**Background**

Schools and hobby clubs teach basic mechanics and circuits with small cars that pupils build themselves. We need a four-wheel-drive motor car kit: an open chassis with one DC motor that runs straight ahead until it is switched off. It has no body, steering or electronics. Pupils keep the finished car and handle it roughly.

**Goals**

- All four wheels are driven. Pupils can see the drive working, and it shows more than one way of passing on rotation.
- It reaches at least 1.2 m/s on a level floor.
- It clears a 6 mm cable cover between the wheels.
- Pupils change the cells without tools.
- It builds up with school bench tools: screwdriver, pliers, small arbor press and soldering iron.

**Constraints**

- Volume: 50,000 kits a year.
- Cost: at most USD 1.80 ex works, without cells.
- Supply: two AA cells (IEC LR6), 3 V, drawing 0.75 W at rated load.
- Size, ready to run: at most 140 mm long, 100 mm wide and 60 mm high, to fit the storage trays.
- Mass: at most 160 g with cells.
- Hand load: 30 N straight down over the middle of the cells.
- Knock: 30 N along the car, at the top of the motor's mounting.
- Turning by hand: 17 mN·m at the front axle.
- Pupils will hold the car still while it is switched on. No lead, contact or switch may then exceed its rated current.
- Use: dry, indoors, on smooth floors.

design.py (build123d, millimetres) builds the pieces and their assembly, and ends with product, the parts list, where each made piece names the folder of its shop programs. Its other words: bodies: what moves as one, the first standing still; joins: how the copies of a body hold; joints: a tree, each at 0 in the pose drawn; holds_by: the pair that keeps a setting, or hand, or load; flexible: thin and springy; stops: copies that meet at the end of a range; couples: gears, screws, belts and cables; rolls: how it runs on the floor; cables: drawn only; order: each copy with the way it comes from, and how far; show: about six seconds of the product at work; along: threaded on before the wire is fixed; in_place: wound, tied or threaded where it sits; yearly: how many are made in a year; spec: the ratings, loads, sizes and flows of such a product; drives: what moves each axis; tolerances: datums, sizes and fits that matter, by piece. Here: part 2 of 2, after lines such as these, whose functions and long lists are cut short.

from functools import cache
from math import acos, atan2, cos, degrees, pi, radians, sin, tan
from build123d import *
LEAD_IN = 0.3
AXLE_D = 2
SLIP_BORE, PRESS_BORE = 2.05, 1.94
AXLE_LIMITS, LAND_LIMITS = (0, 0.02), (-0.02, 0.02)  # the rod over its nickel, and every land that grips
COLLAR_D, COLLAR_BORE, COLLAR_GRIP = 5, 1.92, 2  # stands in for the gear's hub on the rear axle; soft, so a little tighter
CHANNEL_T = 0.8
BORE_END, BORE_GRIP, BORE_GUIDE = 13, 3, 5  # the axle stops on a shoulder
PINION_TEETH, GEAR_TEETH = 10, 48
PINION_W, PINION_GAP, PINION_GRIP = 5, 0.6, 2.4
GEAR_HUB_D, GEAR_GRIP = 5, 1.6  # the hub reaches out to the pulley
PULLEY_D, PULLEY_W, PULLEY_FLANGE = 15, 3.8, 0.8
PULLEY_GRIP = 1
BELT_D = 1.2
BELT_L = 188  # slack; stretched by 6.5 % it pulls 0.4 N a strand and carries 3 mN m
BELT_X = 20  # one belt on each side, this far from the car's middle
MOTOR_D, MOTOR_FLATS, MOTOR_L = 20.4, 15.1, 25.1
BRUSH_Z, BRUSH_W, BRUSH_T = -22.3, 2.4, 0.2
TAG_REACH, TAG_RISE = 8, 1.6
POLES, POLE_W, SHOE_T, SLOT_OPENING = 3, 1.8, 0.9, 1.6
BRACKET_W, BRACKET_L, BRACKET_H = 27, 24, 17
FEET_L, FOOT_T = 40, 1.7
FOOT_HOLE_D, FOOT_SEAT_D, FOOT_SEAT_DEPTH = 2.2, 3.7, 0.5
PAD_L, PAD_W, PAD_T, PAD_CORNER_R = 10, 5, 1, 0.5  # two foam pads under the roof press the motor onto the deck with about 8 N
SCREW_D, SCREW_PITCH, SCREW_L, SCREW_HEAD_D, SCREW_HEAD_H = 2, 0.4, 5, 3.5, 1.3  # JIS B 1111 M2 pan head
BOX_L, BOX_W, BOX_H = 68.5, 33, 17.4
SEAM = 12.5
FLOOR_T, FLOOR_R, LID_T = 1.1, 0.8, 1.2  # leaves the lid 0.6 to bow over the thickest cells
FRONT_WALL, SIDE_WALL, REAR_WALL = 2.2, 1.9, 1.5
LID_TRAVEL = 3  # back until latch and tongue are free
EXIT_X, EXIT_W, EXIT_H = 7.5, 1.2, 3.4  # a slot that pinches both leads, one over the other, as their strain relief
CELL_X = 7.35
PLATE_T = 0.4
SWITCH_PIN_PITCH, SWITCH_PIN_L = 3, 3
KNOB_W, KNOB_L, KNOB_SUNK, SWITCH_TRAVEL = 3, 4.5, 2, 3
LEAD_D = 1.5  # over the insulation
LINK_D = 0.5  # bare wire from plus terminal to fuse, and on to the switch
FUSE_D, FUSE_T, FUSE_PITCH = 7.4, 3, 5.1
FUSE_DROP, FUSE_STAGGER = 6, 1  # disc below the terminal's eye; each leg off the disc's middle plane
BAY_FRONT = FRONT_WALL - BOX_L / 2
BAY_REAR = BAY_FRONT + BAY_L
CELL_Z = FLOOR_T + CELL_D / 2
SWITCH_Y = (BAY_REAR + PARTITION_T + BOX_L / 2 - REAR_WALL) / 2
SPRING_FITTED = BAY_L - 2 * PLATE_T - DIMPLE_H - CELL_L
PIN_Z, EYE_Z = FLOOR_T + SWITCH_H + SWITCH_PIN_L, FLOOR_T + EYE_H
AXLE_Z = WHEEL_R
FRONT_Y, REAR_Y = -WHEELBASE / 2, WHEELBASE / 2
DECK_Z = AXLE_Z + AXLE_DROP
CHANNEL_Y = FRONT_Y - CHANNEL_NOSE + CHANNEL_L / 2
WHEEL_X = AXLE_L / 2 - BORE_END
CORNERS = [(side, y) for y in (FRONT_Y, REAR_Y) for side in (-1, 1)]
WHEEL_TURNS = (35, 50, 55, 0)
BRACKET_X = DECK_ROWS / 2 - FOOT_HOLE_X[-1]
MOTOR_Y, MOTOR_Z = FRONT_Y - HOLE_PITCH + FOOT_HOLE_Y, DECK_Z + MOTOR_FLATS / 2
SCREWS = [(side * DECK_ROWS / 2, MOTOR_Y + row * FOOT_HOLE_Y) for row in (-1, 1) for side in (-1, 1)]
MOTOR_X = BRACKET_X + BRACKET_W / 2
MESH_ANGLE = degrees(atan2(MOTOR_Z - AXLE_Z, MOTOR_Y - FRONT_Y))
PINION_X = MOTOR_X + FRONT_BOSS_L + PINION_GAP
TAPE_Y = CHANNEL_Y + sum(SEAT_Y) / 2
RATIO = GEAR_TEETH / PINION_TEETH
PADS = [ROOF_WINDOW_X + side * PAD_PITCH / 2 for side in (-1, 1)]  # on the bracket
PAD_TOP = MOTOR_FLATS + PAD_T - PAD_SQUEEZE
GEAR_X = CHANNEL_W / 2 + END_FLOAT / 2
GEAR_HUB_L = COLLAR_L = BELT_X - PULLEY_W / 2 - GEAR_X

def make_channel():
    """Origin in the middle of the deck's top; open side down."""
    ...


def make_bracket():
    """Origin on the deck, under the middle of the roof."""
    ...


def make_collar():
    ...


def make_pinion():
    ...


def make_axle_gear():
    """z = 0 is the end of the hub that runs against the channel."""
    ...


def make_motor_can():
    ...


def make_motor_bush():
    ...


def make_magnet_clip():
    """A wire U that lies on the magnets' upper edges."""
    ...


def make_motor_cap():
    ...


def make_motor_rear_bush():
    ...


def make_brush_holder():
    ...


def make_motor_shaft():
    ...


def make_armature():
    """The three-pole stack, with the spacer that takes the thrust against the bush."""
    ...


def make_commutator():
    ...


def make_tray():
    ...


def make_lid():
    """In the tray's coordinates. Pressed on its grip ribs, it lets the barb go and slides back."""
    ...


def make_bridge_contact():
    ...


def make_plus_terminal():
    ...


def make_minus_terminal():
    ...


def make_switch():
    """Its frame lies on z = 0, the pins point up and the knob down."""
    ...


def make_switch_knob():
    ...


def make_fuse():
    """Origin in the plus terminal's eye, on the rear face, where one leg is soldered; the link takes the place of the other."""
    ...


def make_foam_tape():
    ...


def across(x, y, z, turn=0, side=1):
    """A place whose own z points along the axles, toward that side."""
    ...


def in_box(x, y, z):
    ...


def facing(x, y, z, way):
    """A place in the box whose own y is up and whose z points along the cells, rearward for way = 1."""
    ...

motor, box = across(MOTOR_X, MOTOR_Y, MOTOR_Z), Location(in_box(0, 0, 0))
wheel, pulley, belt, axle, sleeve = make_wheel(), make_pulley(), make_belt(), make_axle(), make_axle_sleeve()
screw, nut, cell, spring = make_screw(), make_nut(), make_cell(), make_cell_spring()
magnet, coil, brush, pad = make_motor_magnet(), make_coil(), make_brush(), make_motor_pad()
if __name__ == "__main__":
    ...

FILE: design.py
    assembly = Compound(children=[
        Location((0, CHANNEL_Y, DECK_Z)) * make_channel(),  # Channel-1
        Location((BRACKET_X, MOTOR_Y, DECK_Z)) * make_bracket(),  # Motor bracket-1
        *[Location((BRACKET_X + x, MOTOR_Y, DECK_Z + PAD_TOP - PAD_T)) * pad for x in PADS],  # Motor pad
        *[Location((x, y, DECK_Z + FOOT_T - FOOT_SEAT_DEPTH)) * screw for x, y in SCREWS],  # Screw
        *[Location((x, y, DECK_Z - CHANNEL_T), (180, 0, 0)) * nut for x, y in SCREWS],  # Nut
        motor * make_motor_can(),  # Motor can-1
        motor * make_motor_bush(),  # Motor bush-1
        *[motor * Rotation(0, 0, turn) * magnet for turn in (0, 180)],  # Motor magnet
        motor * make_magnet_clip(),  # Motor magnet clip-1
        motor * make_motor_cap(),  # Motor cap-1
        motor * make_motor_rear_bush(),  # Motor rear bush-1
        motor * make_brush_holder(),  # Motor brush holder-1
        *[motor * Location((0, 0, BRUSH_Z), (0, turn, 0)) * brush for turn in (0, 180)],  # Motor brush
        motor * make_motor_shaft(),  # Motor shaft-1
        motor * make_armature(),  # Motor armature-1
        *[motor * Rotation(0, 0, k * 360 / POLES) * coil for k in range(POLES)],  # Motor coil
        motor * make_commutator(),  # Motor commutator-1
        across(PINION_X, MOTOR_Y, MOTOR_Z, MESH_ANGLE + 180) * make_pinion(),  # Pinion-1
        across(GEAR_X, FRONT_Y, AXLE_Z, MESH_ANGLE + 180 / GEAR_TEETH) * make_axle_gear(),  # Axle gear-1
        *[across(0, y, AXLE_Z) * axle for y in (FRONT_Y, REAR_Y)],  # Axle
        *[across(0, y, AXLE_Z) * sleeve for y in (FRONT_Y, REAR_Y)],  # Axle sleeve
        across(GEAR_X, REAR_Y, AXLE_Z) * make_collar(),  # Collar-1
        *[across(side * BELT_X, y, AXLE_Z) * pulley for side, y in CORNERS],  # Pulley
        *[across(side * BELT_X, 0, AXLE_Z) * belt for side in (-1, 1)],  # Belt
        *[across(side * WHEEL_X, y, AXLE_Z, turn, side) * wheel for (side, y), turn in zip(CORNERS, WHEEL_TURNS)],  # Wheel
        Location((0, TAPE_Y, DECK_Z)) * make_foam_tape(),  # Foam tape-1
        box * make_tray(),  # Battery tray-1
        box * make_lid(),  # Battery lid-1
        facing(0, BAY_FRONT, FLOOR_T, 1) * make_bridge_contact(),  # Bridge contact-1
        facing(-CELL_X, BAY_REAR, FLOOR_T, -1) * make_plus_terminal(),  # Plus terminal-1
        facing(CELL_X, BAY_REAR, FLOOR_T, -1) * make_minus_terminal(),  # Minus terminal-1
        facing(-CELL_X, BAY_FRONT + PLATE_T, CELL_Z, 1) * spring,  # Cell spring-1
        facing(CELL_X, BAY_REAR - PLATE_T, CELL_Z, -1) * spring,  # Cell spring-2
        facing(-CELL_X, BAY_FRONT + PLATE_T + SPRING_FITTED, CELL_Z, 1) * cell,  # Cell-1
        facing(CELL_X, BAY_REAR - PLATE_T - SPRING_FITTED, CELL_Z, -1) * cell,  # Cell-2
        Location(in_box(0, SWITCH_Y, FLOOR_T)) * make_switch(),  # Switch-1
        Location(in_box(-SWITCH_TRAVEL / 2, SWITCH_Y, FLOOR_T)) * make_switch_knob(),  # Switch knob-1
        Location(in_box(-CELL_X, BAY_REAR, EYE_Z)) * make_fuse(),  # Fuse-1
    ])

# The motor's winding gives 12500 rpm free at 0.1 A, and 3.6 mN m stalled at 1 A, on 6 V: 6 ohm and 4 mN m an ampere
# On the car's 3 V that is 5550 rpm free, 0.59 mN m at 0.25 A, and 1.6 mN m stalled at 0.5 A
MOTOR = "small brushed DC motor 130, 3 to 6 V, 12500 rpm at 6 V"
MOTOR_RPM, MOTOR_RATED, MOTOR_STALL, GEAR_EFFICIENCY = 5550, 0.00059, 0.0016, 0.9
FROSTED = "#dfe0e4 frosted translucent plastic"
HOLDER = f"battery holder with lid and switch 2 x AA, {BOX_L} x {BOX_W} x {BOX_H}, 3 V, 1 A"
FUSE = "resettable fuse (PTC), radial legs, holds 0.9 A, trips at 1.8 A, at most 0.22 ohm"  # the holder's maker solders it in
STATOR = ["Motor can-1", "Motor bush-1", "Motor magnet-1", "Motor magnet-2", "Motor magnet clip-1", "Motor cap-1", "Motor rear bush-1",
          "Motor brush holder-1", "Motor brush-1", "Motor brush-2"]
ROTOR = ["Motor shaft-1", "Motor armature-1", "Motor coil-1", "Motor coil-2", "Motor coil-3", "Motor commutator-1"]
BOX = ["Battery tray-1", "Bridge contact-1", "Plus terminal-1", "Minus terminal-1", "Cell spring-1", "Cell spring-2", "Switch-1", "Switch knob-1"]
FRONT = ["Axle gear-1", "Axle sleeve-1", "Pulley-1", "Pulley-2", "Wheel-1", "Wheel-2"]
REAR = ["Collar-1", "Axle sleeve-2", "Pulley-3", "Pulley-4", "Wheel-3", "Wheel-4"]
RIGHT, LEFT, ABOVE, BELOW = [-1, 0, 0], [1, 0, 0], [0, 0, 1], [0, 0, -1]
EXIT_Y = (BOX_L - REAR_WALL) / 2
TAG_X, TAG_Y, TAG_Z = MOTOR_X + BRUSH_Z, TAG_REACH - 1, MOTOR_Z + MOTOR_FLATS / 2 + TAG_RISE


def lead(d, finish, *points):
    return {"d": d, "finish": finish, "through": [["frame", list(at), list(way)] for at, way in points]}


def gauged(d, z, limits):
    """A press fit's diameter, at height z on the piece's axis."""
    return {"features": [{"at": [d / 2, 0, z], "size": list(limits)}]}


product = {
    "name": "Four-wheel-drive DC motor car kit with a metal channel chassis",
    "yearly": 50000,
    "pieces": {
        "Channel": {"folder": "channel", "material": "steel DC01", "finish": "nickel"},
        "Motor bracket": {"folder": "motor_bracket", "material": "ABS", "finish": "black plastic"},
        "Motor pad": {"folder": "motor_pad", "material": "foam", "finish": "black foam"},
        "Axle": {"folder": "axle", "material": "steel C45", "finish": "nickel"},
        "Axle sleeve": {"folder": "axle_sleeve", "material": "acetal (POM)", "finish": "white plastic"},
        "Collar": {"folder": "collar", "material": "HDPE", "finish": "white plastic"},
        "Pinion": {"folder": "pinion", "material": "acetal (POM)", "finish": "white plastic"},
        "Axle gear": {"folder": "axle_gear", "material": "acetal (POM)", "finish": "white plastic"},
        "Pulley": {"folder": "pulley", "material": "acetal (POM)", "finish": "#f4561c plastic"},
        "Wheel": {"folder": "wheel", "material": "PP", "finish": "black plastic"},
        "Foam tape": {"folder": "foam_tape", "material": "foam", "finish": "white foam"},
        "Screw": {"bought": "pan head screw, cross recess, JIS B 1111 M2x5", "material": "steel", "finish": "blackened steel",
                  "threads": [{"male": True, "d": SCREW_D, "pitch": SCREW_PITCH, "from": [0, 0, 0], "to": [0, 0, -SCREW_L]}]},
        "Nut": {"bought": "ISO10511 M2"},
        "Belt": {"bought": f"round rubber drive belt {BELT_D} mm, endless, {BELT_L} long", "material": "rubber", "finish": "black rubber", "grams": 0.25, "flexible": True},
        "Cell": {"bought": "CELL AA", "finish": "steel", "grams": 23},
        "Battery tray": {"bought": HOLDER, "material": "ABS", "finish": FROSTED, "grams": 8},
        "Battery lid": {"bought": HOLDER, "material": "ABS", "finish": FROSTED, "grams": 3.4},
        "Bridge contact": {"bought": HOLDER, "material": "steel", "finish": "nickel", "grams": 0.95},
        "Plus terminal": {"bought": HOLDER, "material": "steel", "finish": "nickel", "grams": 0.4},
        "Minus terminal": {"bought": HOLDER, "material": "steel", "finish": "nickel", "grams": 0.35},
        "Cell spring": {"bought": HOLDER, "material": "spring steel", "finish": "nickel", "grams": 0.13},
        "Switch": {"bought": HOLDER, "material": "steel", "finish": "zinc steel", "grams": 0.8},
        "Switch knob": {"bought": HOLDER, "material": "acetal (POM)", "finish": "black plastic", "grams": 0.1},
        "Fuse": {"bought": FUSE, "material": "copper", "finish": "#e3a81c plastic", "grams": 0.25},
        "Motor can": {"bought": MOTOR, "material": "steel", "finish": "zinc steel", "grams": 5.5},
        "Motor bush": {"bought": MOTOR, "material": "sintered bronze", "finish": "bronze", "grams": 0.25},
        "Motor magnet": {"bought": MOTOR, "material": "ferrite", "finish": "dark grey paint", "grams": 2.1},
        "Motor magnet clip": {"bought": MOTOR, "material": "spring steel", "finish": "steel", "grams": 0.08},
        "Motor cap": {"bought": MOTOR, "material": "PA6", "finish": "#d42a28 plastic", "grams": 0.8},
        "Motor rear bush": {"bought": MOTOR, "material": "sintered bronze", "finish": "bronze", "grams": 0.09},
        "Motor brush holder": {"bought": MOTOR, "material": "PA6", "finish": "#d9cfcb plastic", "grams": 0.14},
        "Motor brush": {"bought": MOTOR, "material": "copper", "finish": "copper", "grams": 0.06},
        "Motor shaft": {"bought": MOTOR, "material": "steel", "finish": "steel", "grams": 0.93},
        "Motor armature": {"bought": MOTOR, "material": "electrical steel", "finish": "steel", "grams": 3.7},
        "Motor coil": {"bought": MOTOR, "material": "copper", "finish": "copper", "grams": 0.55},
        "Motor commutator": {"bought": MOTOR, "material": "copper", "finish": "copper", "grams": 0.25},
    },
    "bodies": {"frame": ["Channel-1"], "rotor": [*ROTOR, "Pinion-1"], "front axle": ["Axle-1", *FRONT], "rear axle": ["Axle-2", *REAR], "knob": ["Switch knob-1"]},
    "joins": [
        ["Pinion-1", "Motor shaft-1", "press"],
        *[[copy, "Axle-1", "press"] for copy in FRONT],
        *[[copy, "Axle-2", "press"] for copy in REAR],
        ["Foam tape-1", "Channel-1", "glue"], ["Battery tray-1", "Foam tape-1", "glue"],  # the tape's own adhesive
        ["Motor pad-1", "Motor bracket-1", "glue"], ["Motor pad-2", "Motor bracket-1", "glue"],  # self-adhesive too
        ["Battery lid-1", "Battery tray-1", "snap"],
        ["Fuse-1", "Plus terminal-1", "glue"],  # soldered
    ],
    "tolerances": {
        "Axle": gauged(AXLE_D, 0, AXLE_LIMITS),
        "Axle sleeve": gauged(PRESS_BORE, 0, LAND_LIMITS),
        "Axle gear": gauged(PRESS_BORE, GEAR_HUB_L - LEAD_IN - GEAR_GRIP / 2, LAND_LIMITS),
        "Collar": gauged(COLLAR_BORE, COLLAR_L - LEAD_IN - COLLAR_GRIP / 2, LAND_LIMITS),
        "Pinion": gauged(PRESS_BORE, PINION_W - LEAD_IN - PINION_GRIP / 2, LAND_LIMITS),
        "Pulley": gauged(PRESS_BORE, PULLEY_W / 2 - LEAD_IN - PULLEY_GRIP / 2, LAND_LIMITS),
        "Wheel": gauged(PRESS_BORE, BORE_END - BORE_GRIP / 2, LAND_LIMITS),
    },
    "joints": [
        {"name": "front axle", "type": "hinge", "on": "frame", "moves": "front axle", "at": [0, FRONT_Y, AXLE_Z], "axis": [1, 0, 0]},
        {"name": "rear axle", "type": "hinge", "on": "frame", "moves": "rear axle", "at": [0, REAR_Y, AXLE_Z], "axis": [1, 0, 0]},
        {"name": "motor", "type": "hinge", "on": "frame", "moves": "rotor", "at": [MOTOR_X, MOTOR_Y, MOTOR_Z], "axis": [1, 0, 0]},
        {"name": "switch", "type": "slide", "on": "frame", "moves": "knob", "at": in_box(0, SWITCH_Y, FLOOR_T), "axis": [1, 0, 0], "range": [0, SWITCH_TRAVEL],
         "holds_by": ["Switch knob-1", "Switch-1"]},
    ],
    "stops": [{"joint": "switch", "at": end, "between": ["Switch knob-1", "Switch-1"]} for end in (0, SWITCH_TRAVEL)],
    "couples": [
        {"follows": "motor", "drive": "front axle", "ratio": -RATIO, "between": ["Pinion-1", "Axle gear-1"]},
        {"follows": "rear axle", "drive": "front axle", "between": ["Pulley-1", "Pulley-3"], "belt": "Belt-1"},
        {"follows": "rear axle", "drive": "front axle", "between": ["Pulley-2", "Pulley-4"], "belt": "Belt-2"},
    ],
    "drives": [{"joint": "front axle", "by": ["Motor can-1", "Motor shaft-1"], "rated": MOTOR_RATED * RATIO * GEAR_EFFICIENCY,
                "peak": MOTOR_STALL * RATIO * GEAR_EFFICIENCY, "speed": MOTOR_RPM * 6 / RATIO, "brake": False}],
    "rolls": {"along": [0, -1, 0], "driven_by": "front axle",
              "wheels": [["front axle", "Wheel-1"], ["front axle", "Wheel-2"], ["rear axle", "Wheel-3"], ["rear axle", "Wheel-4"]]},
    # One rail: 3 V from two AA cells in series over the bridge contact; 0.18 A on a level floor, 0.25 A at rated torque, 0.5 A at most stalled.
    # Plus terminal, fuse, link, middle pin of the switch; its outer pin, red lead, the motor's front tag; rear tag, black lead, minus terminal.
    # The box and its switch bear 1 A, its 26 AWG leads 2 A; they are soldered to the tags. Blocked, the motor takes a quarter of the heat
    # of a stall on 6 V, and its can lies on the steel deck. The switch is the motor's only driver and stop; there is no board,
    # sensor, brake or encoder.
    "cables": [
        lead(LINK_D, "tin",
             (in_box(-CELL_X - FUSE_PITCH, SWITCH_Y + FUSE_STAGGER, EYE_Z - FUSE_DROP + FUSE_PITCH / 2), (0, 0, 1)),
             (in_box(0, SWITCH_Y, PIN_Z), (0.7, 0, -0.7))),
        lead(LEAD_D, "#d4202c plastic",
             (in_box(SWITCH_PIN_PITCH, SWITCH_Y, PIN_Z), (1, 0.1, 0.2)),
             (in_box(EXIT_X, EXIT_Y, SEAM - EXIT_H + LEAD_D / 2 + 0.1), (0, 1, 0.05)),
             (in_box(-3.5, BOX_L / 2 + 7, BOX_H - 1.9), (-0.8, -0.05, 0.6)),
             (in_box(-11.5, BOX_L / 2 - 1, BOX_H + 1.3), (-0.5, -1, 0.1)),
             (in_box(-17, 12, BOX_H + 0.9), (-0.1, -1, 0)),
             (in_box(-17, -20, BOX_H + 0.6), (0, -1, 0)),
             (in_box(-18, -BOX_L / 2 - 10, BOX_H + 0.9), (0.1, -1, 0)),
             ((TAG_X, MOTOR_Y - TAG_Y, TAG_Z), (0.6, -0.7, -0.4))),
        lead(LEAD_D, "black plastic",
             (in_box(CELL_X, BAY_REAR, EYE_Z), (0, 1, -0.3)),
             (in_box(EXIT_X, EXIT_Y, SEAM - LEAD_D / 2 - 0.2), (0, 1, 0.05)),
             (in_box(0, BOX_L / 2 + 6.5, BOX_H + 0.3), (-0.6, -0.05, 0.8)),
             (in_box(-11, BOX_L / 2 - 4, BOX_H + 3.2), (-0.6, -1, 0)),
             (in_box(-17, 14, BOX_H + 2.9), (0.05, -1, -0.05)),
             (in_box(-15.5, -12, BOX_H + 1.1), (0, -1, -0.03)),
             (in_box(-15, -BOX_L / 2 + 2, BOX_H + 0.9), (0.1, -1, 0)),
             ((TAG_X, MOTOR_Y + TAG_Y, TAG_Z), (0.5, -0.8, -0.5))),
    ],
    "order": [
        # The maker presses the pinion on in a jig that stops on the shaft's end and backs up its tail.
        {"group": "motor", "steps": [{"put": [*STATOR, *ROTOR]}, {"put": ["Pinion-1"], "from": LEFT, "travel": 15}]},
        {"group": "bracket", "steps": [{"put": ["Motor bracket-1"]}, {"put": ["Motor pad-1", "Motor pad-2"], "from": BELOW, "travel": 20}]},
        {"group": "box", "steps": [{"put": BOX}, {"put": ["Fuse-1"], "from": ABOVE, "travel": 20}]},
        {"group": "front axle", "steps": [
            {"put": ["Axle-1"]},
            {"put": ["Wheel-2"], "from": LEFT, "travel": 20},
            {"put": ["Pulley-2"], "from": RIGHT, "travel": 65},
            {"put": ["Axle gear-1"], "from": RIGHT, "travel": 60}]},
        {"group": "rear axle", "steps": [
            {"put": ["Axle-2"]},
            {"put": ["Wheel-4"], "from": LEFT, "travel": 20},
            {"put": ["Pulley-4"], "from": RIGHT, "travel": 65},
            {"put": ["Collar-1"], "from": RIGHT, "travel": 60}]},
        {"put": ["Channel-1"]},
        {"put": ["@motor"], "from": ABOVE, "travel": 20},
        {"put": ["@bracket"], "from": ABOVE, "travel": 25},
        {"put": ["Screw-1", "Screw-2", "Screw-3", "Screw-4"], "from": ABOVE, "travel": 25},
        {"put": ["Nut-1", "Nut-2", "Nut-3", "Nut-4"], "from": BELOW, "travel": 15},
        # A sleeve is held between the walls, and the far wall is backed up, while the axle is pressed through until gear or collar meets
        # the near wall. The sleeve then lies on the far wall, which leaves the whole end float without a shim.
        # Each of the four axle holes gets a dab of grease.
        {"put": ["Axle sleeve-1", "Axle sleeve-2"], "from": BELOW, "travel": 15},
        {"put": ["@front axle"], "from": LEFT, "travel": 60},
        {"put": ["@rear axle"], "from": LEFT, "travel": 60},
        {"put": ["Pulley-1", "Pulley-3"], "from": RIGHT, "travel": 30},  # the wheels' hubs take them the last of the way
        {"put": ["Belt-1", "Belt-2"], "in_place": "wound"},  # endless, and stretched over wheels and pulleys
        {"put": ["Wheel-1", "Wheel-3"], "from": RIGHT, "travel": 20},
        {"put": ["Foam tape-1"], "from": ABOVE, "travel": 20},
        {"put": ["@box"], "from": ABOVE, "travel": 25},  # its front wall against the bracket's fence
        {"put": ["Cell-1", "Cell-2"], "from": ABOVE, "travel": 20},
        {"put": ["Battery lid-1"], "path": [[0, LID_TRAVEL, 0], [0, 0, 15]]},
    ],
    "show": [{"move": {"switch": SWITCH_TRAVEL}, "seconds": 0.7}, {"move": {"front axle": 720}, "seconds": 4.6, "steady": True}, {"move": {"switch": 0}, "seconds": 0.7}],
    "spec": {"size": [85, 120, None], "grams": 93 + 2 * 23, "volts": 3, "watts": 0.75,
             "loads": [{"joint": "front axle", "newton_metres": 0.017},  # the wheels turned by hand, at over twice the stall torque
                       {"on": "Battery lid-1", "newtons": 30, "way": [0, 0, -1], "at": in_box(0, 0, BOX_H)},  # a child's hand on the car
                       {"on": "Motor bracket-1", "newtons": 30, "way": [0, -1, 0], "at": [BRACKET_X, MOTOR_Y + BRACKET_L / 2, DECK_Z + BRACKET_H]}]},  # a knock
}
